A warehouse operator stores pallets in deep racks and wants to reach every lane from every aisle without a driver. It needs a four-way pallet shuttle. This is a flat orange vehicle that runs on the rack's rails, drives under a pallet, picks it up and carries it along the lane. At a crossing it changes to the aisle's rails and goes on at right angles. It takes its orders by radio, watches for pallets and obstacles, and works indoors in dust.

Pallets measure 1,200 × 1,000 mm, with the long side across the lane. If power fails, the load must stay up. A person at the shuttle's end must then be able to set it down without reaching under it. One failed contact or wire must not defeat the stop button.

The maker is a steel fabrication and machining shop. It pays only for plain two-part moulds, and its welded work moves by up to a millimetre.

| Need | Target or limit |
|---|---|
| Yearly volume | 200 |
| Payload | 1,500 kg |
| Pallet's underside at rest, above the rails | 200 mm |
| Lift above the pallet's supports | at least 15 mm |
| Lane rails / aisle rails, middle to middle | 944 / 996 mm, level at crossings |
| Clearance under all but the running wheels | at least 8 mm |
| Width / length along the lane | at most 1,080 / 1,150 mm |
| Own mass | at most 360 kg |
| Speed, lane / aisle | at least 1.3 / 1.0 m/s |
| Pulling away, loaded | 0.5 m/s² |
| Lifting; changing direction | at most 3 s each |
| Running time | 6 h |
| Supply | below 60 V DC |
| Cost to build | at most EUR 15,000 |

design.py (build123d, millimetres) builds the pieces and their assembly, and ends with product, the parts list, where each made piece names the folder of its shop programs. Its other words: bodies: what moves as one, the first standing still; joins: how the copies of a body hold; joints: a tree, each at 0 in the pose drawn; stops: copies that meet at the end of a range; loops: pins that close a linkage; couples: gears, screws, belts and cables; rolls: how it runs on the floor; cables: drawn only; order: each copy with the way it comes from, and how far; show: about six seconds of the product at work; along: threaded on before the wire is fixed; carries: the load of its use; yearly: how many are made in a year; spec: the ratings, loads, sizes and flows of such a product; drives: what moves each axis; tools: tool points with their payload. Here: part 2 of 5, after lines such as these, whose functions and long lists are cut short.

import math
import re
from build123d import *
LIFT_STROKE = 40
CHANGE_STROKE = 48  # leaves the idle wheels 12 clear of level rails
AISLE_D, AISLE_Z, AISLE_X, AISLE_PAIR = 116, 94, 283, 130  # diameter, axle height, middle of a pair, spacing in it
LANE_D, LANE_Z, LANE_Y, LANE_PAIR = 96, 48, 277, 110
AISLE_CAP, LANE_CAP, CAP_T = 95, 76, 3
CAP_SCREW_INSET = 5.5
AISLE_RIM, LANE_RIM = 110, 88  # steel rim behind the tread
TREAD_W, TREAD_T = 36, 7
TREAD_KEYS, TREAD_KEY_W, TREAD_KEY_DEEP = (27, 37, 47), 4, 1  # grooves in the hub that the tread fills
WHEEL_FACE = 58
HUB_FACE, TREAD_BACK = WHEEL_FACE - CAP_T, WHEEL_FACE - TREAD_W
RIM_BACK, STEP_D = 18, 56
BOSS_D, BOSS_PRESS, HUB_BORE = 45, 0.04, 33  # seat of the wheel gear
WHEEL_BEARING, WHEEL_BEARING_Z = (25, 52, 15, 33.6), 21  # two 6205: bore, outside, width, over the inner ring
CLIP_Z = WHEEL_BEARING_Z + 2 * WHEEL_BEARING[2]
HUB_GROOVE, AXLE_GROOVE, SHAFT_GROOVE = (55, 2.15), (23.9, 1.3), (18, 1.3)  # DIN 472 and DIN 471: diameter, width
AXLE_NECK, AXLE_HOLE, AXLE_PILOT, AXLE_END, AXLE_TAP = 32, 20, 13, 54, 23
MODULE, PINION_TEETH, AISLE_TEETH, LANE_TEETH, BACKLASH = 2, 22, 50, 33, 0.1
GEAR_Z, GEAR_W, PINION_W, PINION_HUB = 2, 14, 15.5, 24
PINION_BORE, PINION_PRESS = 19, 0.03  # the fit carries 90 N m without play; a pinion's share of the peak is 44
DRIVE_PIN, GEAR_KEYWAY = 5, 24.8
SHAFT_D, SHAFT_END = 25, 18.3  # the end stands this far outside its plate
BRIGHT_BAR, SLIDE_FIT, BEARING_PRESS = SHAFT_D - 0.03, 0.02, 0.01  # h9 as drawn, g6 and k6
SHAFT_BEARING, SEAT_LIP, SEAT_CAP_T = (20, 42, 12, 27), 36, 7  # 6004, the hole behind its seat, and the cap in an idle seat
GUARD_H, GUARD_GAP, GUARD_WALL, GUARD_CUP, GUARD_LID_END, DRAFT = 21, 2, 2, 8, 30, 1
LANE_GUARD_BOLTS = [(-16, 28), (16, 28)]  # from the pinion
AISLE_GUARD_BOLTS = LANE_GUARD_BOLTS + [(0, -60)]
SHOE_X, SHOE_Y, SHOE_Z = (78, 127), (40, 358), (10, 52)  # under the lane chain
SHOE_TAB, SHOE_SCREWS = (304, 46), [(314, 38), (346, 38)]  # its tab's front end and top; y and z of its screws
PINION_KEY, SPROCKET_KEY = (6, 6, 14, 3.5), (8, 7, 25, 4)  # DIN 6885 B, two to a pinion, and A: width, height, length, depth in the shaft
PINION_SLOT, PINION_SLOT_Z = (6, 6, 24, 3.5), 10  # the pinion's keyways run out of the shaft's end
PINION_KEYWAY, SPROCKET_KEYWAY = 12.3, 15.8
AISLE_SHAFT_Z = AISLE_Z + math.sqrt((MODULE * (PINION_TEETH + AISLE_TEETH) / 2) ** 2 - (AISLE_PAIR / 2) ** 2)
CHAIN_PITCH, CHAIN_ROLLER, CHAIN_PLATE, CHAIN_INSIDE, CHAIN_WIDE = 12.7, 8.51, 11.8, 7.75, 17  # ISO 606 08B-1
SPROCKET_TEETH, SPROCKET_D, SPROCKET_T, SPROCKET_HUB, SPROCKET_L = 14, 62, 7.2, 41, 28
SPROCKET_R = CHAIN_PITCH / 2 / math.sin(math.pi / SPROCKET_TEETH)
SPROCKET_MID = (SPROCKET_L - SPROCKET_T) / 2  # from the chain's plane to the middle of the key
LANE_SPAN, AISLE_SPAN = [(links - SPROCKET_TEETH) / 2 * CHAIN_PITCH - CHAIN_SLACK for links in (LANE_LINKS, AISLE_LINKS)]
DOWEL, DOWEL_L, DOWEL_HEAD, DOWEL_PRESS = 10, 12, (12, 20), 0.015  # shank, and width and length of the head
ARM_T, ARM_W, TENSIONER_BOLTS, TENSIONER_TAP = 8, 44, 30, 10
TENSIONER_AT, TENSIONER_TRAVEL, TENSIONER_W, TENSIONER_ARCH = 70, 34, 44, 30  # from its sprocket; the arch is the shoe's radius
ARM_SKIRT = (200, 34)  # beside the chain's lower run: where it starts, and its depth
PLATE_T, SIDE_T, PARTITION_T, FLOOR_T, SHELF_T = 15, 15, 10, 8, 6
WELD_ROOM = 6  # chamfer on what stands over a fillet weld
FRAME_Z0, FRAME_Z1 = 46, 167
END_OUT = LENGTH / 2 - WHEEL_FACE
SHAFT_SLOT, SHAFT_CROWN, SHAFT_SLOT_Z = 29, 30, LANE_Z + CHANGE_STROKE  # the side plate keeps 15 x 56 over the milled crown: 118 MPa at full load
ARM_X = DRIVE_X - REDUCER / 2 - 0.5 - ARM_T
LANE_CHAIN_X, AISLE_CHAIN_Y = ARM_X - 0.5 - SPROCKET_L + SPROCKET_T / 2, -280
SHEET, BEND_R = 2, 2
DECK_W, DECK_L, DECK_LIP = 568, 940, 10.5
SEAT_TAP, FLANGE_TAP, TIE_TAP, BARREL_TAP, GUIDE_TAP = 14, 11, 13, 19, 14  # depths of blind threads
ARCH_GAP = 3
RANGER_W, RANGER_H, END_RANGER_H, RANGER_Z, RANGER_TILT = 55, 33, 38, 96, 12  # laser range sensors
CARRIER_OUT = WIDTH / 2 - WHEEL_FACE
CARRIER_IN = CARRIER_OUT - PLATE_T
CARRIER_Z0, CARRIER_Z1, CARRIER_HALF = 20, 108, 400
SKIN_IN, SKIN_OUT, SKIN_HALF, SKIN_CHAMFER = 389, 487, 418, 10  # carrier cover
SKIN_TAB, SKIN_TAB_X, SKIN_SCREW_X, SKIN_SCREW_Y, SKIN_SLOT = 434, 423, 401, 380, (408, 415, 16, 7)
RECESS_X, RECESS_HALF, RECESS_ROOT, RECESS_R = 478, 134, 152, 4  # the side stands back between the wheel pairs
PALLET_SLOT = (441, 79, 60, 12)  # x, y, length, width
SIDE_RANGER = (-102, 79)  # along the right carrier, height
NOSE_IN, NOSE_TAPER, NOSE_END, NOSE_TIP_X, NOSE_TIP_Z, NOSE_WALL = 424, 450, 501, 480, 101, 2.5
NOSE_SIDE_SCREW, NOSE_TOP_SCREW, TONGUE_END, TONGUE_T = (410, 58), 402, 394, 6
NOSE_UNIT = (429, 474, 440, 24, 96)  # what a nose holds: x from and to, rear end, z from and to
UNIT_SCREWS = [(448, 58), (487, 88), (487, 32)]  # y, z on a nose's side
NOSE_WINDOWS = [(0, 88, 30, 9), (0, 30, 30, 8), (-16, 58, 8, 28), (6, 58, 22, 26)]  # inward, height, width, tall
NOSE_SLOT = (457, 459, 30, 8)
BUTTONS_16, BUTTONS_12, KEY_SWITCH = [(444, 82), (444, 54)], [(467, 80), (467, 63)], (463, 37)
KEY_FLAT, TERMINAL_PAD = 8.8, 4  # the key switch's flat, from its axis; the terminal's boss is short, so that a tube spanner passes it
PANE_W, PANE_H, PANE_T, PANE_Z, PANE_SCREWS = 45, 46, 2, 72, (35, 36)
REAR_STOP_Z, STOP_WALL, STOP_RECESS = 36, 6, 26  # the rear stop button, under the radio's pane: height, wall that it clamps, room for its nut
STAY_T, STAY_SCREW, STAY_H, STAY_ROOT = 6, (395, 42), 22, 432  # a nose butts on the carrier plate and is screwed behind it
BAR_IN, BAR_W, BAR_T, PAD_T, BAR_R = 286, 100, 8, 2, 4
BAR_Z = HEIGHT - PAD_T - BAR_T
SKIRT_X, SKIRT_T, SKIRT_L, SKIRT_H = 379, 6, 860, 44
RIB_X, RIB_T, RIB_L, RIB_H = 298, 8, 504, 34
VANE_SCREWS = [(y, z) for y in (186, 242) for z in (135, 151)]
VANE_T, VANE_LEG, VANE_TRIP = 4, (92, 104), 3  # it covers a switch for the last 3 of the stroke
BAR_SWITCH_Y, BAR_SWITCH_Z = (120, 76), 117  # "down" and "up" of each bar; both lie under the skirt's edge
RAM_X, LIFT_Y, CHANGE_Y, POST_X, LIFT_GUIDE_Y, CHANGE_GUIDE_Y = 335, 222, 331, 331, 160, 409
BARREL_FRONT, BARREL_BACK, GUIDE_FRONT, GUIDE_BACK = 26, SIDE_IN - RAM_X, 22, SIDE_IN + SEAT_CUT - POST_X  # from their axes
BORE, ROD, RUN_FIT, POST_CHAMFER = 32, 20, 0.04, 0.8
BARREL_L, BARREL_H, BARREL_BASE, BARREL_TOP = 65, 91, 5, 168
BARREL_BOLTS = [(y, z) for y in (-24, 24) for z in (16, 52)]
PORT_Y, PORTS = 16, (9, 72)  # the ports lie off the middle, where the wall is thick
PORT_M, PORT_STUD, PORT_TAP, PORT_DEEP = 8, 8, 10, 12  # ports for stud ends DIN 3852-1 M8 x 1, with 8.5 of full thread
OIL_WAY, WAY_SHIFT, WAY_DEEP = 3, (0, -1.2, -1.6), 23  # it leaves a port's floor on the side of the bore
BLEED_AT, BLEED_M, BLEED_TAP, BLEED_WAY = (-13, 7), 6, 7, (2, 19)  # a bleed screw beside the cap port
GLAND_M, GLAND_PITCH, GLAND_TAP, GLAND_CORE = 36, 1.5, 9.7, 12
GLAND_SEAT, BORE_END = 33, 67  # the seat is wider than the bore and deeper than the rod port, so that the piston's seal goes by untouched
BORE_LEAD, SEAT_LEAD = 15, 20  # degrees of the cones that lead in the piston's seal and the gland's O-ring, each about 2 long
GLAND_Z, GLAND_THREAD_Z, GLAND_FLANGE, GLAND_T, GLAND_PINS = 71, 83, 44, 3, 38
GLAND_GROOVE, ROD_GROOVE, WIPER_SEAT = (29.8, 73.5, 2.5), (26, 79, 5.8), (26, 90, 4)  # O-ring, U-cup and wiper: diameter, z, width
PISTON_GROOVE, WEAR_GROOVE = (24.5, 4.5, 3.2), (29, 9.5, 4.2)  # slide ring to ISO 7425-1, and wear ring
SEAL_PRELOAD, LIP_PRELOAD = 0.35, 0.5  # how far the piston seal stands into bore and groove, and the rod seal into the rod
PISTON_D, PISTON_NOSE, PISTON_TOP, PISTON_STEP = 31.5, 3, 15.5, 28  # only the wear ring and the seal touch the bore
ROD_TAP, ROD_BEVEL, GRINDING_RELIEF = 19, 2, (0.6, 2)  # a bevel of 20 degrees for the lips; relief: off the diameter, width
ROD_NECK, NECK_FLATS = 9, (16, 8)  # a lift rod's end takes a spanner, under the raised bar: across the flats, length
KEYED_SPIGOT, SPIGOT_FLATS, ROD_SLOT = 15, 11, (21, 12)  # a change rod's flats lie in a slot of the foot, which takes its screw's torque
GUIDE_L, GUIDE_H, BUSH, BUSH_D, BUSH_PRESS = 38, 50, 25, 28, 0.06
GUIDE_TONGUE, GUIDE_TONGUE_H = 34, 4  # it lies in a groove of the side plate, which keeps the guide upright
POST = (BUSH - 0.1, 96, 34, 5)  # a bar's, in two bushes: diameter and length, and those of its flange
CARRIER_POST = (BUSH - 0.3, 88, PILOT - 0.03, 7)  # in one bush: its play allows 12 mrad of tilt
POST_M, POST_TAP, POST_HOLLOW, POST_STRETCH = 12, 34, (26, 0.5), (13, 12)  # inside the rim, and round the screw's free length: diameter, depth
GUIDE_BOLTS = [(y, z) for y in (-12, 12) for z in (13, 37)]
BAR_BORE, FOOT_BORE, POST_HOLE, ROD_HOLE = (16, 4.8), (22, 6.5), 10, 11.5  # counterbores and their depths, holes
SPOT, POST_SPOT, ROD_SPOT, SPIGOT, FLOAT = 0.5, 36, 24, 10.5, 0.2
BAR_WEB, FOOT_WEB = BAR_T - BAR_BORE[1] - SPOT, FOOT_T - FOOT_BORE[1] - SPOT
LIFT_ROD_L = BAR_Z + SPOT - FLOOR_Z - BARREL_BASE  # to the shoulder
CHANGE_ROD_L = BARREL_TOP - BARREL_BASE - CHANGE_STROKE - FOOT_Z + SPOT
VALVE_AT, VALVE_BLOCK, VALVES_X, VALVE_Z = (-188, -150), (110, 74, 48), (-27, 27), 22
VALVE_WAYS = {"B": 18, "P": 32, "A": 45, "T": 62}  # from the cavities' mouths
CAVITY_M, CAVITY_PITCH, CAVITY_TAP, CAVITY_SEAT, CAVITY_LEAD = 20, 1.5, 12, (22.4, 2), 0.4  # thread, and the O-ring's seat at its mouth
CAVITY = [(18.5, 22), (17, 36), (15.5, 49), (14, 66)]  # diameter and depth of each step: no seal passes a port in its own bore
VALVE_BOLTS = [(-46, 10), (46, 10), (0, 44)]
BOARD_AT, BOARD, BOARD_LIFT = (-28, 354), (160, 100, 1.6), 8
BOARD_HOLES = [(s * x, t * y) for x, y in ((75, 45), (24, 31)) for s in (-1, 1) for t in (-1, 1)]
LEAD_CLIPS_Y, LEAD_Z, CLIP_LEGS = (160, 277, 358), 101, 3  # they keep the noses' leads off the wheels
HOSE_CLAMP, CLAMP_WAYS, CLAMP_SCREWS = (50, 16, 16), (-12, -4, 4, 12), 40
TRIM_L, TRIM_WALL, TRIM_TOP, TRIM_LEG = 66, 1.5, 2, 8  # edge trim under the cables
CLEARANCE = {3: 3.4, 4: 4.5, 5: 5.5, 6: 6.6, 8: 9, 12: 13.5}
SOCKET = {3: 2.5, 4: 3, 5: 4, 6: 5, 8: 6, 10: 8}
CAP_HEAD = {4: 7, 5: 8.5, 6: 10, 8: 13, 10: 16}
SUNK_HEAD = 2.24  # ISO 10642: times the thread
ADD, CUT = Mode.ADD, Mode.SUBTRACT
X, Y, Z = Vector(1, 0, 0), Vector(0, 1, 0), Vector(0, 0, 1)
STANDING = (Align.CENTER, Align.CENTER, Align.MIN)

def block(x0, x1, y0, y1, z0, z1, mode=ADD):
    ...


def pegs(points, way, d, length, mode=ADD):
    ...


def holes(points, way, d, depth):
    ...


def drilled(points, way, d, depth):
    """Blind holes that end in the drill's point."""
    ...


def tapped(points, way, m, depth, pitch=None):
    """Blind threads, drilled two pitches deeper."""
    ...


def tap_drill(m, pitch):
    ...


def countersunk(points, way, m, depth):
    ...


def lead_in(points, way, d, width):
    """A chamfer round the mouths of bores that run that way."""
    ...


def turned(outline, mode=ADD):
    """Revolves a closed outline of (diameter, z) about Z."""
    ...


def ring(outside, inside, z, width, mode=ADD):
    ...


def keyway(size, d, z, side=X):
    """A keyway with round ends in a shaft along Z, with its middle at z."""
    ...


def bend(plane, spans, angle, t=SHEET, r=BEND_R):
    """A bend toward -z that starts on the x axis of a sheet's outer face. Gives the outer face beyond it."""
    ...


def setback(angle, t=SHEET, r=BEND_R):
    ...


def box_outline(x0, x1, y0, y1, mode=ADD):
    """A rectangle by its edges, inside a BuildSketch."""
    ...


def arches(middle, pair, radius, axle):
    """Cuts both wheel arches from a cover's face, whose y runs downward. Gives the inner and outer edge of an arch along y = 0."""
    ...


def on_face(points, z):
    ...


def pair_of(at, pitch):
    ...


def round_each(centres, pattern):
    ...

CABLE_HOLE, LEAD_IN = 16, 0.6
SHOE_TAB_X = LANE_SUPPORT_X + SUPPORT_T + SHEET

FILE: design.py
def make_chain_shoe():
    """Hangs on the lane support, under the sprocket and all of the chain that shows below the floor."""
    back, (front, rear), (bottom, top) = setback(90), SHOE_Y, SHOE_Z
    with BuildPart() as shoe:
        with BuildSketch(Plane.XY.offset(bottom)):
            box_outline(SHOE_X[0] + back, SHOE_X[1], front, rear)
            box_outline(SHOE_X[1], SHOE_TAB_X - back, SHOE_TAB[0], rear)
        extrude(amount=SHEET)
        with BuildSketch(bend(Plane((SHOE_X[0] + back, 0, bottom), x_dir=-Y, z_dir=-Z), [(-rear, -front)], 90)):
            box_outline(-rear, -front, 0, top - bottom - back)
            with Locations((-LANE_Y, top - bottom - back)):
                SlotCenterToCenter(2 * (top - LANE_Z), SHAFT_SLOT, rotation=90, mode=CUT)
        extrude(amount=-SHEET)
        with BuildSketch(bend(Plane((SHOE_TAB_X - back, 0, bottom), x_dir=Y, z_dir=-Z), [(SHOE_TAB[0], rear)], 90)):
            box_outline(SHOE_TAB[0], rear, 0, SHOE_TAB[1] - bottom - back)
            with Locations(*[(y, z - bottom - back) for y, z in SHOE_SCREWS]):
                Circle(CLEARANCE[5] / 2, mode=CUT)
        extrude(amount=-SHEET)
    return shoe.part


SKIN_CREASE = CARRIER_Z1 - SKIN_CHAMFER
CHAMFER_WAY = (X + Z).normalized()


def chamfer_screw(y):
    return Vector(SKIN_OUT - SKIN_CHAMFER / 2, y, CARRIER_Z1 - SKIN_CHAMFER / 2)


def make_carrier_cover():
    """The right one: top, a chamfered side over each wheel pair, and the recessed side between them."""
    back, round_back = setback(45), setback(90, r=RECESS_R)
    start, side_top, slope = SKIN_OUT - SKIN_CHAMFER - back, SKIN_CREASE - back, SKIN_CHAMFER * math.sqrt(2) - 2 * back
    top_at = lambda x: Plane((x, 0, CARRIER_Z1), x_dir=-Y, z_dir=Z)
    middle, wing = RECESS_HALF - SHEET, RECESS_HALF + 1
    with BuildPart() as cover:
        with BuildSketch(Plane.XY.offset(CARRIER_Z1)):
            box_outline(SKIN_IN, RECESS_X - round_back, -SKIN_HALF, SKIN_HALF)
            box_outline(SKIN_IN, SKIN_TAB_X, -SKIN_TAB, SKIN_TAB)
            for s in (-1, 1):
                box_outline(SKIN_IN, start, s * wing, s * SKIN_HALF)
                with Locations((PALLET_SLOT[0], s * PALLET_SLOT[1])):
                    RectangleRounded(PALLET_SLOT[3], PALLET_SLOT[2], 4, mode=CUT)
                with Locations((SKIN_SLOT[0], s * SKIN_SLOT[1]), (SKIN_SCREW_X, s * SKIN_SCREW_Y)):
                    SlotOverall(*SKIN_SLOT[2:], mode=CUT)
                with Locations((RECESS_X - round_back, s * (middle + wing) / 2)):  # bend relief
                    SlotOverall(2 * (wing - middle), wing - middle, mode=CUT)
        extrude(amount=-SHEET)
        with BuildSketch(bend(top_at(RECESS_X - round_back), [(-middle, middle)], 90, r=RECESS_R)):
            box_outline(-middle, middle, 0, CARRIER_Z1 - round_back - CARRIER_Z0)
            with Locations((-SIDE_RANGER[0], CARRIER_Z1 - round_back - SIDE_RANGER[1])):
                RectangleRounded(RANGER_W + 1, RANGER_H + 1, 1, mode=CUT)
        extrude(amount=-SHEET)
        facet = bend(top_at(start), [(-SKIN_HALF, -wing), (wing, SKIN_HALF)], 45)
        with BuildSketch(facet):
            for s in (-1, 1):
                Polygon(*[(s * wing, 0), (s * SKIN_HALF, 0), (s * SKIN_HALF, slope), (s * RECESS_ROOT, slope)][::s], align=None)
        extrude(amount=-SHEET)
        with BuildSketch(Plane((SKIN_OUT, 0, side_top), x_dir=-Y, z_dir=X)):
            for s in (-1, 1):
                box_outline(s * RECESS_ROOT, s * SKIN_HALF, 0, side_top - CARRIER_Z0)
            inner, outer = arches(LANE_Y, LANE_PAIR, LANE_D / 2 + ARCH_GAP, side_top - LANE_Z)
            with Locations(*[(s * NOSE_SIDE_SCREW[0], side_top - NOSE_SIDE_SCREW[1]) for s in (-1, 1)]):
                Circle(CLEARANCE[3] / 2, mode=CUT)
        extrude(amount=-SHEET)
        bend(facet.shift_origin(facet.origin + facet.y_dir * slope), [(-SKIN_HALF, -outer), (-inner, -RECESS_ROOT), (RECESS_ROOT, inner), (outer, SKIN_HALF)], 45)
        holes([chamfer_screw(s * NOSE_TOP_SCREW) for s in (-1, 1)], -CHAMFER_WAY, CLEARANCE[3], SHEET)
    return cover.part


RECESS_RUN = Vector(SKIN_OUT - RECESS_X, RECESS_ROOT - RECESS_HALF + SHEET)


def make_recess_cheek():
    """Welded in where the carrier's side steps back."""
    end = RECESS_RUN.length - 1
    with BuildPart() as cheek:
        with BuildSketch():
            Polygon((0.1, CARRIER_Z0), (end, CARRIER_Z0), (end, SKIN_CREASE - 1.5), (3, CARRIER_Z1 - 3.5), (0.1, CARRIER_Z1 - 3.5), align=None)
        extrude(amount=SHEET / 2, both=True)
    return cheek.part


# Noses. Each is drawn for the right carrier; end is -1 at its front and 1 at its rear.

NOSE_MID = (NOSE_IN + NOSE_TIP_X) / 2
NOSE_SEAM = SKIN_HALF + 0.5


def nose_section(y, out, top, corner, wall=0, inner=NOSE_IN):
    cut = max(corner - 0.6 * wall, 0.5)
    points = [(inner + wall, CARRIER_Z0 + wall), (out - wall, CARRIER_Z0 + wall), (out - wall, top - wall - cut), (out - wall - cut, top - wall), (inner + wall, top - wall)]
    return Face(Wire.make_polygon([(x, y, z) for x, z in points]))


def nose_shell(end, screws, front=NOSE_WALL, pad=0):
    """The tapered shell, its tongue under the carrier cover, its stay on the carrier plate, and a boss for each screw of the unit inside."""
    root, waist, tip = (SKIN_OUT, CARRIER_Z1, SKIN_CHAMFER), (SKIN_OUT, CARRIER_Z1 - 2, SKIN_CHAMFER - 2), (NOSE_TIP_X, NOSE_TIP_Z, 2)
    loft([nose_section(end * y, *row) for y, row in ((NOSE_SEAM, root), (NOSE_TAPER, waist), (NOSE_END, tip))], ruled=True)
    loft([nose_section(end * y, *row, NOSE_WALL) for y, row in ((NOSE_SEAM, root), (NOSE_TAPER, waist), (NOSE_END - front, tip))], ruled=True, mode=CUT)
    out, top, corner = SKIN_OUT - SHEET - 0.1, CARRIER_Z1 - SHEET - 0.1, SKIN_CHAMFER - 1.2
    lip = [(out, CARRIER_Z0 + 1), (out, top - corner), (out - corner, top), (out - 30, top), (out - 30, top - 3), (out - corner - TONGUE_T, top - 3),
           (out - TONGUE_T, top - corner - 3), (out - 3, top - corner - 6), (out - 3, CARRIER_Z0 + 1)]
    extrude(Face(Wire.make_polygon([(x, end * TONGUE_END, z) for x, z in lip])), amount=NOSE_SEAM + 5 - TONGUE_END, dir=end * Y)
    pegs([(out, end * NOSE_SIDE_SCREW[0], NOSE_SIDE_SCREW[1])], -X, 10, TONGUE_T)
    butt, back, low, high = CARRIER_HALF + 0.3, CARRIER_IN - STAY_T, STAY_SCREW[1] - STAY_H / 2, STAY_SCREW[1] + STAY_H / 2
    block(NOSE_IN, NOSE_UNIT[0] - 0.3, end * butt, end * STAY_ROOT, CARRIER_Z0, high)
    block(back, NOSE_IN, end * butt, end * (butt + STAY_T), low, high)
    block(back, CARRIER_IN, end * (STAY_SCREW[0] - 5), end * butt, low, high)
    holes([(back, end * STAY_SCREW[0], STAY_SCREW[1])], X, 5, STAY_T)
    holes([(SKIN_OUT - SHEET, end * NOSE_SIDE_SCREW[0], NOSE_SIDE_SCREW[1])], -X, 2.3, TONGUE_T + 1)
    holes([chamfer_screw(end * NOSE_TOP_SCREW) - CHAMFER_WAY * SHEET], -CHAMFER_WAY, 2.3, TONGUE_T + 2)
    for y, z in screws:
        seat = unit_screw_seat(y)
        pegs([(NOSE_UNIT[1] + pad, end * y, z)], X, 10, seat - NOSE_UNIT[1] - pad + 0.5)
        holes([(NOSE_UNIT[1], end * y, z)], X, CLEARANCE[3], 20)
        holes([(seat, end * y, z)], X, 6.2, 5)


def unit_screw_seat(y):
    return NOSE_UNIT[1] + (11 if y < NOSE_TAPER else 6)


def sensor_nose(end):
    with BuildPart() as nose:
        nose_shell(end, UNIT_SCREWS)
        with BuildSketch(Plane((NOSE_MID, end * NOSE_END, 0), x_dir=-end * X, z_dir=end * Y)):
            for inward, z, width, tall in NOSE_WINDOWS:
                with Locations((end * inward, z)):
                    RectangleRounded(width, tall, 1.5)
        extrude(amount=-NOSE_WALL, mode=CUT)
        with BuildSketch(Plane((NOSE_SLOT[0], end * NOSE_SLOT[1], NOSE_UNIT[4]))):
            RectangleRounded(*NOSE_SLOT[2:], 2)
        extrude(amount=CARRIER_Z1 - NOSE_UNIT[4], mode=CUT)
    return nose.part


def make_front_sensor_nose():
    return sensor_nose(1)  # the left carrier is the right one turned round


def make_rear_sensor_nose():
    return sensor_nose(-1)


def make_button_nose():
    with BuildPart() as nose:
        nose_shell(-1, UNIT_SCREWS[:1], pad=TERMINAL_PAD)
        for points, d in ((BUTTONS_16, 16), (BUTTONS_12, 12), ([KEY_SWITCH], 19)):
            holes([(x, -NOSE_END, z) for x, z in points], Y, d + 0.3, NOSE_WALL)
        x, z = KEY_SWITCH
        block(x - 5, x + 5, -NOSE_END, NOSE_WALL - NOSE_END, z + KEY_FLAT + 0.15, z + KEY_FLAT + 2)  # the flat holds the key's torque
    return nose.part


PANE_HOLES = [(x * PANE_SCREWS[0] / 2, y * PANE_SCREWS[1] / 2) for x in (-1, 1) for y in (-1, 1)]
PANE_DEEP, PANE_WALL = 4, 12


def make_radio_nose():
    with BuildPart() as nose:
        nose_shell(1, UNIT_SCREWS[:1], PANE_WALL)
        face = Plane((NOSE_MID, NOSE_END, PANE_Z), x_dir=-X, z_dir=Y)
        with BuildSketch(face):
            RectangleRounded(PANE_W + 0.6, PANE_H + 0.6, 2)
        extrude(amount=-PANE_DEEP, mode=CUT)
        with BuildSketch(face):
            RectangleRounded(PANE_W - 6, PANE_SCREWS[1] - 9, 3)
            with Locations(*PANE_HOLES):
                Circle(2.3 / 2)
        extrude(amount=-PANE_WALL, mode=CUT)
        holes([(NOSE_MID, NOSE_END, REAR_STOP_Z)], -Y, 16.3, PANE_WALL)
        holes([(NOSE_MID, NOSE_END - STOP_WALL, REAR_STOP_Z)], -Y, STOP_RECESS, PANE_WALL - STOP_WALL)
    return nose.part


def make_radio_pane():
    with BuildPart() as pane:
        with BuildSketch():
            RectangleRounded(PANE_W, PANE_H, 2)
            with Locations(*PANE_HOLES):
                Circle(CLEARANCE[3] / 2, mode=CUT)
        extrude(amount=PANE_T)
    return pane.part


# Lifting bars, drawn for the right one

BAR_RODS, BAR_POSTS = [(RAM_X, s * LIFT_Y) for s in (-1, 1)], [(POST_X, s * LIFT_GUIDE_Y) for s in (-1, 1)]


def make_bar_plate():
    with BuildPart() as plate:
        with BuildSketch(Plane((BAR_IN + BAR_W / 2, 0, 0))):
            RectangleRounded(BAR_W, DECK_L, BAR_R)
        extrude(amount=BAR_T)
        for points, spot, hole in ((BAR_RODS, ROD_SPOT, ROD_HOLE), (BAR_POSTS, POST_SPOT, POST_HOLE)):
            holes(on_face(points, 0), Z, spot, SPOT)
            holes(on_face(points, 0), Z, hole, BAR_T)
            holes(on_face(points, BAR_T), -Z, *BAR_BORE)
    return plate.part


def make_bar_pad():
    with BuildPart() as pad:
        with BuildSketch():
            RectangleRounded(DECK_L - 1, BAR_W - 1, BAR_R)
        extrude(amount=PAD_T)
    return pad.part


def make_bar_skirt():
    with BuildPart() as skirt:
        block(-SKIRT_L / 2, SKIRT_L / 2, BAR_Z - SKIRT_H, BAR_Z, 0, SKIRT_T)
        holes(on_face(VANE_SCREWS, 0), Z, CLEARANCE[4], SKIRT_T)
    return skirt.part


def make_bar_rib():
    with BuildPart() as rib:
        block(-RIB_L / 2, RIB_L / 2, BAR_Z - RIB_H, BAR_Z, 0, RIB_T)
    return rib.part


def make_vane():
    """Its arm covers the "down" switch when the bar is down, its tab the "up" switch when it is up."""
    (y0, z0), (y1, z1), edge = VANE_SCREWS[0], VANE_SCREWS[-1], 9
    tab = BAR_SWITCH_Z - LIFT_STROKE + VANE_TRIP
    with BuildPart() as vane:
        with BuildSketch() as outline:
            box_outline(y0 - edge, y1 + edge, z0 - edge, z1 + edge)
            box_outline(VANE_LEG[0], y0 + edge, BAR_SWITCH_Z - VANE_TRIP, z0)
            box_outline(*VANE_LEG, tab, z0)
            box_outline(BAR_SWITCH_Y[1] - edge, VANE_LEG[1], tab - edge - VANE_TRIP, tab)
            fillet(outline.vertices(), 3)
        extrude(amount=VANE_T)
        holes(on_face(VANE_SCREWS, 0), Z, 4, VANE_T)
    return vane.part


# Wheels and gearing

def cap_screws(cap):
    r = cap / 2 - CAP_SCREW_INSET
    return [(r * math.cos(math.radians(a)), r * math.sin(math.radians(a))) for a in range(45, 360, 90)]


def hub_back(rim):
    boss = BOSS_D + BOSS_PRESS
    return [(boss - 1.6, GEAR_Z), (boss, GEAR_Z + 0.8), (boss, GEAR_Z + GEAR_W), (STEP_D, GEAR_Z + GEAR_W), (STEP_D, RIM_BACK), (rim - 1, RIM_BACK), (rim, RIM_BACK + 0.5), (rim, TREAD_BACK)]


def hub_front(d):
    core = d - 2 * TREAD_T
    return [(core - 1, HUB_FACE), (core, HUB_FACE - 0.5), (core, TREAD_BACK)]


def tread_keys(d, mode):
    for z in TREAD_KEYS:
        ring(d - 2 * TREAD_T, d - 2 * (TREAD_T + TREAD_KEY_DEEP), z, TREAD_KEY_W, mode)


HUB_SEAT = WHEEL_BEARING[1] - 0.02  # N7: the outer rings turn under the load
HUB_INSIDE = [(HUB_SEAT + 1, HUB_FACE), (HUB_SEAT, HUB_FACE - 0.5), (HUB_SEAT, WHEEL_BEARING_Z), (44, WHEEL_BEARING_Z),
              (44, WHEEL_BEARING_Z - 1.5), (HUB_BORE, WHEEL_BEARING_Z - 1.5), (HUB_BORE, GEAR_Z)]
PIN_Z, CAP_TAP = GEAR_Z + GEAR_W / 2, 7


def wheel_hub(d, rim, cap):
    with BuildPart() as hub:
        turned(hub_back(rim) + hub_front(d)[::-1] + HUB_INSIDE)
        tread_keys(d, CUT)
        ring(HUB_GROOVE[0], HUB_BORE, CLIP_Z, HUB_GROOVE[1], CUT)
        tapped(on_face(cap_screws(cap), HUB_FACE), -Z, 3, CAP_TAP)
        holes([(0, 0, PIN_Z)], X, DRIVE_PIN - 0.01, BOSS_D)
    return hub.part


def make_aisle_hub():
    return wheel_hub(AISLE_D, AISLE_RIM, AISLE_CAP)


def make_lane_hub():
    return wheel_hub(LANE_D, LANE_RIM, LANE_CAP)


def tread(d, cap):
    """Polyurethane of 93 Shore A, bonded to the blasted and primed hub; its lip lies flush round the cap."""
    with BuildPart() as tyre:
        turned([(d, TREAD_BACK), (d, WHEEL_FACE), (cap + 0.6, WHEEL_FACE), (cap + 0.6, HUB_FACE)] + hub_front(d))
        fillet(tyre.edges().group_by(Axis.Z)[-1].sort_by(SortBy.RADIUS)[-1], 2)
        tread_keys(d, ADD)
    return tyre.part


def make_aisle_tread():
    return tread(AISLE_D, AISLE_CAP)


def make_lane_tread():
    return tread(LANE_D, LANE_CAP)


def wheel_cap(d):
    with BuildPart() as cap:
        Cylinder(d / 2, CAP_T, align=STANDING)
        countersunk(on_face(cap_screws(d), CAP_T), -Z, 3, CAP_T)
    return cap.part


def make_aisle_cap():
    return wheel_cap(AISLE_CAP)


def make_lane_cap():
    return wheel_cap(LANE_CAP)


AXLE_PILOT_D, AXLE_D = AXLE_HOLE - 0.03, WHEEL_BEARING[0] - SLIDE_FIT  # a wheel slides off once its cap and circlip are out
AXLE_BACK = [(AXLE_PILOT_D - 1.6, -AXLE_PILOT), (AXLE_PILOT_D, 0.8 - AXLE_PILOT), (AXLE_PILOT_D, 0), (AXLE_NECK, 0)]
AXLE_FRONT = [(AXLE_D - 1, AXLE_END), (AXLE_D, AXLE_END - 0.5), (AXLE_D, WHEEL_BEARING_Z), (AXLE_NECK, WHEEL_BEARING_Z)]


def make_axle():
    with BuildPart() as axle:
        turned([(0, -AXLE_PILOT), *AXLE_BACK, *AXLE_FRONT[::-1], (0, AXLE_END)])
        ring(AXLE_NECK, AXLE_GROOVE[0], CLIP_Z, AXLE_GROOVE[1], CUT)
        tapped([(0, 0, -AXLE_PILOT)], Z, 10, AXLE_TAP)
    return axle.part


def involute_teeth(teeth):
    """The outline of a 20 degree spur gear, with a tooth on +x."""
    pitch_r, involute = MODULE * teeth / 2, lambda a: math.tan(a) - a
    base, root, tip = pitch_r * math.cos(math.radians(20)), pitch_r - 1.25 * MODULE, pitch_r + MODULE
    half = lambda r: (math.pi * MODULE / 2 - BACKLASH) / (2 * pitch_r) + involute(math.radians(20)) - involute(math.acos(min(base / r, 1)))
    low = root + 0.45 * MODULE
    middle, foot = (low + tip) / 2, min(half(low) + 0.25 * MODULE / root, 0.95 * math.pi / teeth)
    at = lambda r, a: (r * math.cos(a), r * math.sin(a))
    with BuildSketch(mode=Mode.PRIVATE) as tooth:
        with BuildLine():
            for s in (-1, 1):
                Line(at(root, s * foot), at(low, s * half(low)))
                ThreePointArc(at(low, s * half(low)), at(middle, s * half(middle)), at(tip, s * half(tip)))
            ThreePointArc(at(tip, -half(tip)), at(tip, 0), at(tip, half(tip)))
            Line(at(root, -foot), at(root, foot))
        make_face()
    with BuildSketch(mode=Mode.PRIVATE) as outline:
        Circle(root)
        with PolarLocations(0, teeth):
            add(tooth.sketch)
    return outline.sketch


def keyed_bore(d, width, top, z0, z1):
    turned([(0, z0), (d + 1, z0), (d, z0 + 0.5), (d, z1 - 0.5), (d + 1, z1), (0, z1)], CUT)
    block(0, top, -width / 2, width / 2, z0, z1, CUT)


def wheel_gear(teeth):
    with BuildPart() as gear:
        extrude(involute_teeth(teeth), amount=GEAR_W, dir=Z)
        keyed_bore(BOSS_D, DRIVE_PIN, GEAR_KEYWAY, 0, GEAR_W)
    return gear.part


def make_aisle_gear():
    return wheel_gear(AISLE_TEETH)


def make_lane_gear():
    return wheel_gear(LANE_TEETH)


def make_pinion():
    with BuildPart() as pinion:
        extrude(involute_teeth(PINION_TEETH), amount=PINION_W, dir=Z)
        ring(4 * PINION_HUB, PINION_HUB, 0, GEAR_Z, CUT)  # the hub bears on the inner ring alone; the keyways run right through it
        keyed_bore(PINION_BORE, PINION_KEY[0], PINION_KEYWAY, 0, PINION_W)
        block(-PINION_KEYWAY, 0, -PINION_KEY[0] / 2, PINION_KEY[0] / 2, 0, PINION_W, CUT)
    return pinion.part


def tapered(points, d, z, height, mode=ADD):
    """Round features that narrow from z over their height, upward or downward, by the mould's draft."""
    with Locations(*[Plane((x, y, z), z_dir=Z * height) for x, y in points]):
        Cone(d / 2, d / 2 - abs(height) * math.tan(math.radians(DRAFT)), abs(height), align=STANDING, mode=mode)


def guard_form(pair, rise, teeth, rim, bolts, lowest, reach, wall=0):
    """A guard's outside or, given its wall, its inside. Its origin is the pinion's axis."""
    gears, clear = pair_of((0, -rise), pair), MODULE * (teeth + 2) / 2 + GUARD_GAP
    with BuildPart() as form:
        with BuildSketch():
            with Locations((0, -rise)):
                SlotCenterToCenter(pair, 2 * (clear + GUARD_WALL - wall))
            with Locations((0, bolts[0][1] - 6)):  # its wall runs into the screws' cups
                RectangleRounded(2 * (bolts[1][0] + 7 - wall), 2 * (13 - wall), 7 - wall)
            box_outline(wall - reach, reach - wall, lowest + wall, pair, Mode.INTERSECT)
        extrude(amount=GUARD_H - wall, taper=DRAFT)
        if wall:
            tapered(gears, 2 * clear, 0, RIM_BACK - 1)
            tapered(bolts, GUARD_CUP + 2 * wall, GUARD_H, -GUARD_H, CUT)
        tapered(gears, rim + 3, GUARD_H, RIM_BACK - 1 - GUARD_H, CUT)
        with BuildSketch(Plane.XY.offset(GUARD_H), mode=Mode.PRIVATE) as beyond:  # the lid ends square, not in a feather edge
            with Locations(*pair_of((0, 0), 2 * pair)):
                Rectangle(pair + 2 * GUARD_LID_END, 3 * pair)
        extrude(beyond.sketch, amount=RIM_BACK - 1 - GUARD_H, taper=DRAFT, mode=CUT)
    return form.part


def gear_guard(*sizes):
    """Covers a pinion and its meshes with two gears, behind the wheels' rims."""
    bolts = sizes[4]
    with BuildPart() as guard:
        add(guard_form(*sizes))
        add(guard_form(*sizes, GUARD_WALL), mode=CUT)
        tapered(bolts, GUARD_CUP, GUARD_H, GUARD_WALL - GUARD_H, CUT)
        holes(on_face(bolts, 0), Z, CLEARANCE[4], GUARD_WALL)
    return guard.part


AISLE_GUARD = (AISLE_PAIR, AISLE_SHAFT_Z - AISLE_Z, AISLE_TEETH, AISLE_RIM, AISLE_GUARD_BOLTS, FRAME_Z0 - AISLE_SHAFT_Z, 42)  # round the nips only: a ring would meet the rail
LANE_GUARD = (LANE_PAIR, 0, LANE_TEETH, LANE_RIM, LANE_GUARD_BOLTS, -LANE_Z, LANE_PAIR)


def make_aisle_guard():
    return gear_guard(*AISLE_GUARD)


def make_lane_guard():
    return gear_guard(*LANE_GUARD)


def shaft_end(plate):
    """The pinion's seat, the bearing's seat and its shoulder."""
    seat, tight, end, shoulder = PINION_BORE + PINION_PRESS, SHAFT_BEARING[0] + BEARING_PRESS, plate + SHAFT_END, plate - SHAFT_BEARING[2]
    return [(seat - 1, end), (seat, end - 0.5), (seat, plate), (tight, plate - 0.5), (tight, shoulder), (BRIGHT_BAR - 0.6, shoulder), (BRIGHT_BAR, shoulder - 0.3)]


def cross_shaft(plate, sprocket):
    """plate: half the distance over the plates that carry it; sprocket: the middle of the sprocket's key."""
    with BuildPart() as shaft:
        end = shaft_end(plate)
        turned([(0, end[0][1]), *end, *[(d, -z) for d, z in end[::-1]], (0, -end[0][1])])
        for s in (-1, 1):
            ring(SHAFT_D, SHAFT_GROOVE[0], s * (plate + PINION_W), s * SHAFT_GROOVE[1], CUT)
            for side in (X, -X):
                keyway(PINION_SLOT, PINION_BORE, s * (plate + PINION_SLOT_Z), side)
        keyway(SPROCKET_KEY, SHAFT_D, sprocket)
    return shaft.part


AISLE_KEY_AT, LANE_KEY_AT = AISLE_CHAIN_Y - SPROCKET_MID, LANE_CHAIN_X + SPROCKET_MID


def make_aisle_shaft():
    return cross_shaft(END_OUT, AISLE_KEY_AT)


def make_lane_shaft():
    return cross_shaft(CARRIER_OUT, LANE_KEY_AT)


TENSIONERS = [(TENSIONER_AT, 0), (LANE_SPAN - TENSIONER_AT, 0)]  # of the lower run, and of the upper
TENSIONER_HOLES = round_each(TENSIONERS, pair_of((0, 0), TENSIONER_BOLTS))


def make_chain_arm():
    """Swings on the reducer's output; its fork follows the lane shaft and keeps the tensioners in line with the chain."""
    with BuildPart() as arm:
        with BuildSketch():
            with Locations((LANE_SPAN / 2, 0)):
                RectangleRounded(LANE_SPAN + ARM_W, ARM_W, 6)
            with Locations(((ARM_SKIRT[0] + LANE_SPAN) / 2, -ARM_SKIRT[1] / 2)):  # closes the shoe's open side
                RectangleRounded(LANE_SPAN - ARM_SKIRT[0], ARM_SKIRT[1], 6)
            Circle(SHAFT_D / 2 + 0.15, mode=CUT)
            with Locations((LANE_SPAN + 20, 0)):
                SlotCenterToCenter(54, SHAFT_D + 0.3, mode=CUT)
        extrude(amount=ARM_T)
        countersunk(on_face(TENSIONER_HOLES, ARM_T), -Z, 5, ARM_T)
    return arm.part


# Cylinders and guides. The side plate lies on their +x side.

BARREL_PORTS, BLEED_PORT = [(-BARREL_FRONT, PORT_Y, z) for z in PORTS], [(-BARREL_FRONT, *BLEED_AT)]
BARREL_WAYS = [Vector(port) + WAY_SHIFT for port in BARREL_PORTS]
CORE_D, CORE_Z = GLAND_M - GLAND_PITCH, BARREL_H - GLAND_CORE
BORE_CONE = [(BORE, BORE_END), (GLAND_SEAT, BORE_END + (GLAND_SEAT - BORE) / 2 / math.tan(math.radians(BORE_LEAD)))]
SEAT_CONE = [(GLAND_SEAT, CORE_Z - (CORE_D - GLAND_SEAT) / 2 / math.tan(math.radians(SEAT_LEAD))), (CORE_D, CORE_Z)]


def make_barrel():
    with BuildPart() as barrel:
        block(-BARREL_FRONT, BARREL_BACK, -BARREL_L / 2, BARREL_L / 2, 0, BARREL_H)
        chamfer(barrel.edges().filter_by(Axis.Y).group_by(Axis.Z)[0].sort_by(Axis.X)[-1], WELD_ROOM)
        turned([(0, BARREL_BASE), (BORE, BARREL_BASE), *BORE_CONE, *SEAT_CONE, (CORE_D, BARREL_H), (0, BARREL_H)], CUT)
        holes([(0, 0, BARREL_H)], -Z, GLAND_M, GLAND_TAP)
        tapped([(BARREL_BACK, y, z) for y, z in BARREL_BOLTS], -X, 8, BARREL_TAP)
        for d, depth in ((PORT_M, PORT_TAP), (tap_drill(PORT_M, 1), PORT_DEEP)):
            holes(BARREL_PORTS, X, d, depth)
        holes(BARREL_WAYS, X, OIL_WAY, WAY_DEEP)
        tapped(BLEED_PORT, X, BLEED_M, BLEED_TAP)
        holes(BLEED_PORT, X, *BLEED_WAY)
    return barrel.part


GLAND_END, GLAND_RELIEF, GLAND_D = BARREL_H + GLAND_T, (33.6, BARREL_H - 2.5, 2.5), GLAND_SEAT - RUN_FIT

GLAND_OUTSIDE = [(GLAND_SEAT - 1, GLAND_Z), (GLAND_D, GLAND_Z + 0.5), (GLAND_D, GLAND_THREAD_Z), (GLAND_M - 2, GLAND_THREAD_Z),
                 (GLAND_M, GLAND_THREAD_Z + 1), (GLAND_M, BARREL_H), (GLAND_FLANGE, BARREL_H), (GLAND_FLANGE, GLAND_END)]
GLAND_INSIDE = [(ROD + 1.6, GLAND_Z), (ROD, GLAND_Z + 0.8), (ROD, WIPER_SEAT[1])]
GLAND_MOUTH = [(WIPER_SEAT[0] + 0.8, GLAND_END), (WIPER_SEAT[0], GLAND_END - 0.4), WIPER_SEAT[:2]]


def make_gland():
    with BuildPart() as gland:
        turned(GLAND_OUTSIDE + GLAND_MOUTH + GLAND_INSIDE[::-1])
        for groove in (GLAND_GROOVE, GLAND_RELIEF):
            ring(GLAND_FLANGE + 2, *groove, CUT)
        ring(ROD_GROOVE[0], ROD - 2, *ROD_GROOVE[1:], CUT)
        holes(on_face(pair_of((0, 0), GLAND_PINS), GLAND_END), -Z, 3, GLAND_T)  # for a pin spanner
    return gland.part


ROD_D = ROD - 2 * RUN_FIT  # ground, under 0.02 of polished hard chrome
PISTON_BACK = [(ROD, 0), (ROD, PISTON_NOSE), (PISTON_D - 1, PISTON_NOSE), (PISTON_D, PISTON_NOSE + 0.5)]


def rod_stop(stroke):
    """The step above the piston meets the gland at the end of the stroke."""
    return GLAND_Z - BARREL_BASE - stroke


def rod_front(length, stroke, web, spigot, neck, d=ROD_D):
    tip, shoulder, stop = length + web + FLOAT, ROD_D - 2 * ROD_BEVEL * math.tan(math.radians(20)), rod_stop(stroke)
    return [(spigot - 0.4, tip), (spigot, tip - 0.2), (spigot, length), (shoulder, length), *([(shoulder, length - neck)] if neck else []),
            (d, length - neck - ROD_BEVEL * (d - shoulder) / (ROD_D - shoulder)), (d, stop),
            (PISTON_STEP, stop), (PISTON_STEP, PISTON_TOP), (PISTON_D - 1, PISTON_TOP), (PISTON_D, PISTON_TOP - 0.5)]


def piston_rod(sizes, across, low, high):
    """Its two flats lie from low to high, beyond the bevel, so that no lip meets their edges."""
    front = rod_front(*sizes)
    with BuildPart() as rod:
        turned([(0, 0), *PISTON_BACK, *front[::-1], (0, front[0][1])])
        for groove in (PISTON_GROOVE, WEAR_GROOVE, (ROD_D - GRINDING_RELIEF[0], rod_stop(sizes[1]), GRINDING_RELIEF[1])):
            ring(BORE, *groove, CUT)
        for s in (-1, 1):
            block(-ROD, ROD, s * across / 2, s * ROD, low, high, CUT)
        tapped([(0, 0, front[0][1])], -Z, 8, ROD_TAP)
    return rod.part


LIFT_ROD = (LIFT_ROD_L, LIFT_STROKE, BAR_WEB, SPIGOT, ROD_NECK), NECK_FLATS[0], LIFT_ROD_L - NECK_FLATS[1], LIFT_ROD_L
CHANGE_ROD = (CHANGE_ROD_L, CHANGE_STROKE, FOOT_WEB, KEYED_SPIGOT, 0), SPIGOT_FLATS, CHANGE_ROD_L, CHANGE_ROD_L + FOOT_WEB + FLOAT


def make_lift_rod():
    return piston_rod(*LIFT_ROD)


def make_change_rod():
    return piston_rod(*CHANGE_ROD)


TONGUE_HALF = (GUIDE_TONGUE - RUN_FIT) / 2


def make_guide_block():
    with BuildPart() as guide:
        block(-GUIDE_FRONT, GUIDE_BACK - GUIDE_TONGUE_H, -GUIDE_L / 2, GUIDE_L / 2, 0, GUIDE_H)
        block(0, GUIDE_BACK, -TONGUE_HALF, TONGUE_HALF, 0, GUIDE_H)
        holes([(0, 0, 0)], Z, BUSH_D, GUIDE_H)
        lead_in([(0, 0, GUIDE_H)], -Z, BUSH_D, LEAD_IN)
        tapped([(GUIDE_BACK, y, z) for y, z in GUIDE_BOLTS], -X, 6, GUIDE_TAP)
    return guide.part


def flanged_post(d, length, flange, flange_t):
    turned([(0, 0), (flange, 0), (flange, flange_t), (d, flange_t), (d, length - POST_CHAMFER), (d - 2 * POST_CHAMFER, length), (0, length)])
    ring(flange, d - GRINDING_RELIEF[0], flange_t, GRINDING_RELIEF[1], CUT)


def make_post():
    with BuildPart() as post:
        flanged_post(*POST)
        tapped([(0, 0, 0)], Z, 8, ROD_TAP)
    return post.part


def make_carrier_post():
    with BuildPart() as post:
        flanged_post(*CARRIER_POST)
        for d, depth in (POST_HOLLOW, POST_STRETCH):
            holes([(0, 0, 0)], Z, d, depth)
        tapped([(0, 0, 0)], Z, POST_M, POST_TAP)
    return post.part


VALVE_MOUTHS = [(x, 0, VALVE_Z) for x in VALVES_X]
WORK_PORTS = [(x, VALVE_WAYS[way], VALVE_BLOCK[2]) for x in VALVES_X for way in "AB"]
PUMP_PORTS = [(-VALVE_BLOCK[0] / 2, VALVE_WAYS[way], VALVE_Z) for way in "PT"]
GALLERY_D, GALLERY_L = 6, VALVE_BLOCK[0] / 2 + VALVES_X[1] - 4
SEAL_BORES = [(d, start, depth) for (_, start), (d, depth) in zip(CAVITY, CAVITY[1:])]


def make_valve_block():
    width, length, height = VALVE_BLOCK
    with BuildPart() as manifold:
        block(-width / 2, width / 2, 0, length, 0, height)
        for d, depth in (CAVITY_SEAT, (CAVITY_M, CAVITY_TAP), *CAVITY):
            holes(VALVE_MOUTHS, Y, d, depth)
        for d, start, _ in SEAL_BORES:
            lead_in([(x, start, VALVE_Z) for x in VALVES_X], Y, d, CAVITY_LEAD)
        tapped(PUMP_PORTS, X, PORT_M, PORT_TAP, 1)
        drilled(PUMP_PORTS, X, GALLERY_D, GALLERY_L)
        tapped(WORK_PORTS, -Z, PORT_M, PORT_TAP, 1)
        holes(WORK_PORTS, -Z, OIL_WAY, height - VALVE_Z)
        holes(on_face(VALVE_BOLTS, 0), Z, CLEARANCE[6], height)
    return manifold.part


def make_control_board():
    with BuildPart() as board:
        Box(*BOARD, align=STANDING)
        holes(on_face(BOARD_HOLES, 0), Z, 3.2, BOARD[2])
    return board.part


# Standard parts

def hex_socket(size, top, depth):
    with BuildSketch(Plane.XY.offset(top), mode=Mode.PRIVATE) as socket:
        RegularPolygon(size / 2, 6, major_radius=False)
    extrude(socket.sketch, amount=-depth, mode=CUT)


def hexagon(size, z, height):
    with BuildSketch(Plane.XY.offset(z), mode=Mode.PRIVATE) as flats:
        RegularPolygon(size / 2, 6, major_radius=False)
    extrude(flats.sketch, amount=height)


def make_cap_screw(m, length):  # ISO 4762
    with BuildPart() as screw:
        turned([(0, -length), (m, -length), (m, 0), (CAP_HEAD[m], 0), (CAP_HEAD[m], m), (0, m)])
        hex_socket(SOCKET[m], m, 0.55 * m)
    return screw.part


def make_sunk_screw(m, length):  # ISO 10642
    with BuildPart() as screw:
        turned([(0, -length), (m, -length), (m, (1 - SUNK_HEAD) * m / 2), (SUNK_HEAD * m, 0), (0, 0)])
        hex_socket(0.62 * m, 0, 0.44 * m)
    return screw.part


def make_button_screw(m, length):  # ISO 7380
    head = {6: 10.5, 8: 14}.get(m, 1.9 * m)
    with BuildPart() as screw:
        turned([(0, -length), (m, -length), (m, 0), (head, 0), (head, 0.08 * m), (0.85 * head, 0.3 * m), (0.45 * head, 0.55 * m), (0, 0.55 * m)])
        hex_socket(0.62 * m, 0.55 * m, 0.35 * m)
    return screw.part


def make_tapping_screw():
    with BuildPart() as screw:
        turned([(0, -9.5), (0.6, -9.5), (2.9, -7.2), (2.9, 0), (5.5, 0), (5.5, 1.4), (3.6, 2.4), (0, 2.4)])
        block(-1.4, 1.4, -0.3, 0.3, 1.2, 2.4, CUT)
        block(-0.3, 0.3, -1.4, 1.4, 1.2, 2.4, CUT)
    return screw.part


def make_set_screw():  # ISO 4026 M6 x 8
    with BuildPart() as screw:
        turned([(0, -8), (4.8, -8), (6, -7.4), (6, 0), (0, 0)])
        hex_socket(3, 0, 3)
    return screw.part


def make_ring(outside, inside, width):
    """Washers, bushes and the rings of ball bearings."""
    with BuildPart() as part:
        ring(outside, inside, 0, width)
    return part.part


def make_inner_ring(bearing):
    return make_ring(bearing[3], bearing[0], bearing[2])


def make_outer_ring(bearing):
    return make_ring(bearing[1], bearing[3] + 0.6, bearing[2])


def make_shaft_circlip(groove, lug, back, gap, wide=4, hole=2):  # DIN 471
    inner, across = groove / 2, (gap + wide) / 2
    with BuildPart() as clip:
        with BuildSketch() as flat:
            with Locations((0, 0.2 * back)):
                Circle(inner + 0.8 * back)
            with Locations(*pair_of((0, -0.6 * inner), 2 * across)):
                Rectangle(wide, inner + lug, align=(Align.CENTER, Align.MAX))
            Circle(inner + lug, mode=Mode.INTERSECT)
            Circle(inner, mode=CUT)
            Rectangle(gap, inner + 2 * lug, align=(Align.CENTER, Align.MAX), mode=CUT)
            fillet(flat.vertices(), 0.15 * back)
            with Locations(*pair_of((0, -math.sqrt((inner + lug - hole) ** 2 - across ** 2)), 2 * across)):
                Circle(hole / 2, mode=CUT)
        extrude(amount=1.2)
    return clip.part


def make_bore_circlip(groove, lug, back, gap, hole=2.5):  # DIN 472
    outer, across = groove / 2, gap / 2 + hole
    reach = outer - lug + hole
    turn = math.asin(across / reach)
    with BuildPart() as clip:
        with BuildSketch() as flat:
            Circle(outer + back)
            with Locations((0, -0.2 * back)):
                Circle(outer - 0.8 * back, mode=CUT)
            with Locations(Rot(0, 0, math.degrees(turn))), Locations((-gap / 4, -outer)):
                Rectangle(2 * hole + gap / 2, 2 * lug)
            mirror(about=Plane.YZ)
            Circle(outer, mode=Mode.INTERSECT)
            Rectangle(gap, 2 * outer, align=(Align.CENTER, Align.MAX), mode=CUT)
            fillet(flat.vertices(), 0.2 * back)
            with Locations(*pair_of((0, -reach * math.cos(turn)), 2 * across)):
                Circle(hole / 2, mode=CUT)
        extrude(amount=2)
    return clip.part


def make_seat_cap():
    with BuildPart() as cap:
        Cylinder(SHAFT_BEARING[1] / 2 + 0.15, SEAT_CAP_T, align=STANDING)
        holes([(0, 0, 0)], Z, SHAFT_BEARING[1] - 4, SEAT_CAP_T - 2)
    return cap.part


def make_p_clip(d, wall, width, reach, m):
    """Its screw stands at the origin; the cable runs along x, at y = reach."""
    with BuildPart() as clip:
        block(-width / 2, width / 2, -width / 2, reach, 0, CLIP_LEGS)
        pegs([(-width / 2, reach, d / 2 + wall)], X, d + 2 * wall - 0.2, width)
        holes([(-width / 2, reach, d / 2 + wall)], X, d, width)
        holes([(0, 0, 0)], Z, m + 0.3, CLIP_LEGS)
    return clip.part


def make_hose_clamp():
    """Its two halves are drawn as one."""
    length, width, height = HOSE_CLAMP
    with BuildPart() as clamp:
        Box(length, width, height, align=STANDING)
        fillet(clamp.edges().filter_by(Axis.Z), 3)
        holes([(x, -width / 2, height / 2) for x in CLAMP_WAYS], Y, 6, width)
        holes(on_face(pair_of((0, 0), CLAMP_SCREWS), 0), Z, CLEARANCE[4], height)
    return clamp.part


def make_edge_trim():
    with BuildPart() as trim:
        with BuildSketch(Plane.XZ) as section:
            box_outline(-PARTITION_T / 2 - TRIM_WALL, PARTITION_T / 2 + TRIM_WALL, -TRIM_LEG, TRIM_TOP)
            fillet(section.vertices().group_by(Axis.Y)[-1], TRIM_TOP)
            box_outline(-PARTITION_T / 2, PARTITION_T / 2, -TRIM_LEG, 0, CUT)
        extrude(amount=TRIM_L / 2, both=True)
    return trim.part


def make_o_ring(bore, cord):
    with BuildPart() as o_ring:
        Torus((bore + cord) / 2, cord / 2)
    return o_ring.part


def make_rod_seal():
    """A U-cup as it sits in its groove before the rod goes in: its heel lies on z = 0, and its lips open toward the piston."""
    outer, inner, middle = ROD_GROOVE[0], ROD - 2 * LIP_PRELOAD, (ROD_GROOVE[0] + ROD) / 2
    with BuildPart() as seal:
        turned([(ROD + 0.3, 0), (outer - 0.3, 0), (outer, -4), (outer - 0.7, -5), (middle + 1.2, -5), (middle, -2.7), (middle - 1.2, -5), (inner + 0.7, -5), (inner, -4)])
    return seal.part


def make_wiper():
    outer, _, width = WIPER_SEAT
    with BuildPart() as wiper:
        turned([(ROD + 1, 0), (outer + 0.1, 0), (outer + 0.1, width - 0.5), (outer - 1.6, width - 0.5), (outer - 2.6, 1.5), (ROD + 1.2, width), (ROD_D, width), (ROD + 1, 1.5)])
    return wiper.part


def make_piston_seal():
    """Slide ring and O-ring at their free size, drawn as one."""
    return make_ring(BORE + 2 * SEAL_PRELOAD, PISTON_GROOVE[0] - 2 * SEAL_PRELOAD, PISTON_GROOVE[2] - 0.4)


def make_wear_ring():
    with BuildPart() as wear_ring:
        ring(BORE - RUN_FIT, WEAR_GROOVE[0], 0, WEAR_GROOVE[2] - 0.2)
        block(0, BORE, -1, 1, 0, WEAR_GROOVE[2], CUT)
    return wear_ring.part


def make_key(size, round_ends=True):
    with BuildPart() as key:
        with BuildSketch():
            (SlotOverall if round_ends else Rectangle)(size[2], size[0])
        extrude(amount=size[1])
        chamfer(key.edges().group_by(Axis.Z)[-1], 0.3)
    return key.part


def make_pin(d, length):  # ISO 2338
    with BuildPart() as pin:
        Cylinder(d / 2, length, align=STANDING)
        chamfer(pin.edges().filter_by(GeomType.CIRCLE), d / 10)
    return pin.part


def make_reducer_dowel():
    """A loose slot tenon: its shank stands on z = 0."""
    with BuildPart() as dowel:
        Box(DOWEL_HEAD[0] - RUN_FIT, DOWEL_HEAD[1], FLOOR_T - 0.5, align=(Align.CENTER, Align.CENTER, Align.MAX))
        chamfer(dowel.edges().group_by(Axis.Z)[-1], 0.5)
        Cylinder((DOWEL + DOWEL_PRESS) / 2, DOWEL_L, align=STANDING)
        chamfer(dowel.edges().sort_by(Axis.Z)[-1], 1)
    return dowel.part


def make_nut(m, flats, height):
    with BuildPart() as nut:
        hexagon(flats, 0, height)
        holes([(0, 0, 0)], Z, m, height)
    return nut.part


def make_ring_nut(m, outside, height):
    with BuildPart() as nut:
        ring(outside, m, 0, height)
        block(-outside, outside, -1, 1, height - 1, height, CUT)  # for a tube spanner with two teeth
    return nut.part


def make_standoff(m, flats, length, stud):
    with BuildPart() as standoff:
        hexagon(flats, 0, length)
        pegs([(0, 0, 0)], -Z, m, stud)
        holes([(0, 0, length)], -Z, m, 2 * m)
    return standoff.part


def make_sprocket():
    seat = CHAIN_ROLLER / 2 + 0.05
    with BuildPart() as sprocket:
        with BuildSketch(Plane.XY.offset(-SPROCKET_T / 2)):
            Circle(SPROCKET_D / 2)
            with PolarLocations(SPROCKET_R, SPROCKET_TEETH):
                Circle(seat, mode=CUT)
                Polygon((-2, -3.8), (4, -7), (4, 7), (-2, 3.8), align=None, mode=CUT)
        extrude(amount=SPROCKET_T)
        pegs([(0, 0, -SPROCKET_T / 2)], Z, SPROCKET_HUB, SPROCKET_L)
        keyed_bore(SHAFT_D, SPROCKET_KEY[0], SPROCKET_KEYWAY, -SPROCKET_T / 2, SPROCKET_L - SPROCKET_T / 2)
        holes([(0, 0, SPROCKET_L / 2)], Y, 6, SPROCKET_HUB)
    return sprocket.part


def make_chain(links, span):
    """Closed round two sprockets, at the origin and at x = span."""
    run, wrap = (links - SPROCKET_TEETH) / 2, SPROCKET_TEETH / 2
    pins = []
    for k in range(links):
        back, step = divmod(k, run + wrap)
        pin = Vector(min(step, run) * span / run, 0) + Vector(0, SPROCKET_R).rotate(Axis.Z, -max(step - run, 0) * 360 / SPROCKET_TEETH)
        pins.append(Vector(span, 0) - pin if back else pin)
    middles = [Location((a + b) / 2, (0, 0, math.degrees(math.atan2(b.Y - a.Y, b.X - a.X)))) for a, b in zip(pins, pins[1:] + pins[:1])]
    with BuildPart() as chain:
        with BuildSketch(Plane.XY.offset(CHAIN_INSIDE / 2)):  # inner plates, outer plates and pin ends as one
            with Locations(*pins):
                Circle(CHAIN_PLATE / 2)
            with Locations(*middles):
                Rectangle(CHAIN_PITCH, 0.8 * CHAIN_PLATE)
        extrude(amount=(CHAIN_WIDE - CHAIN_INSIDE) / 2)
        mirror(about=Plane.XY)
        with Locations(*pins):
            Cylinder(CHAIN_ROLLER / 2, CHAIN_INSIDE)
    return chain.part


def make_tensioner():
    """Its sprung shoe slides in a track and presses one run toward the other. The chain's plane is z = 0."""
    roller, back = SPROCKET_R + CHAIN_ROLLER / 2, ARM_X - LANE_CHAIN_X
    top, face = roller + 10, back - TENSIONER_TAP - 1
    with BuildPart() as tensioner:
        block(-TENSIONER_W / 2, TENSIONER_W / 2, -30, top, face, back)
        block(-6, 6, roller + 4 - TENSIONER_TRAVEL, top, face, face + 6, CUT)
        block(-6, 6, roller + 4, top, 0, back)  # drawn right back, on a straight run
        with BuildSketch():
            with Locations((0, roller + TENSIONER_ARCH)):
                Circle(TENSIONER_ARCH)
            box_outline(-TENSIONER_W / 2, TENSIONER_W / 2, 0, top, Mode.INTERSECT)
        extrude(amount=3.5, both=True)
        holes(on_face(pair_of((0, 0), TENSIONER_BOLTS), back), -Z, 5, TENSIONER_TAP)
    return tensioner.part
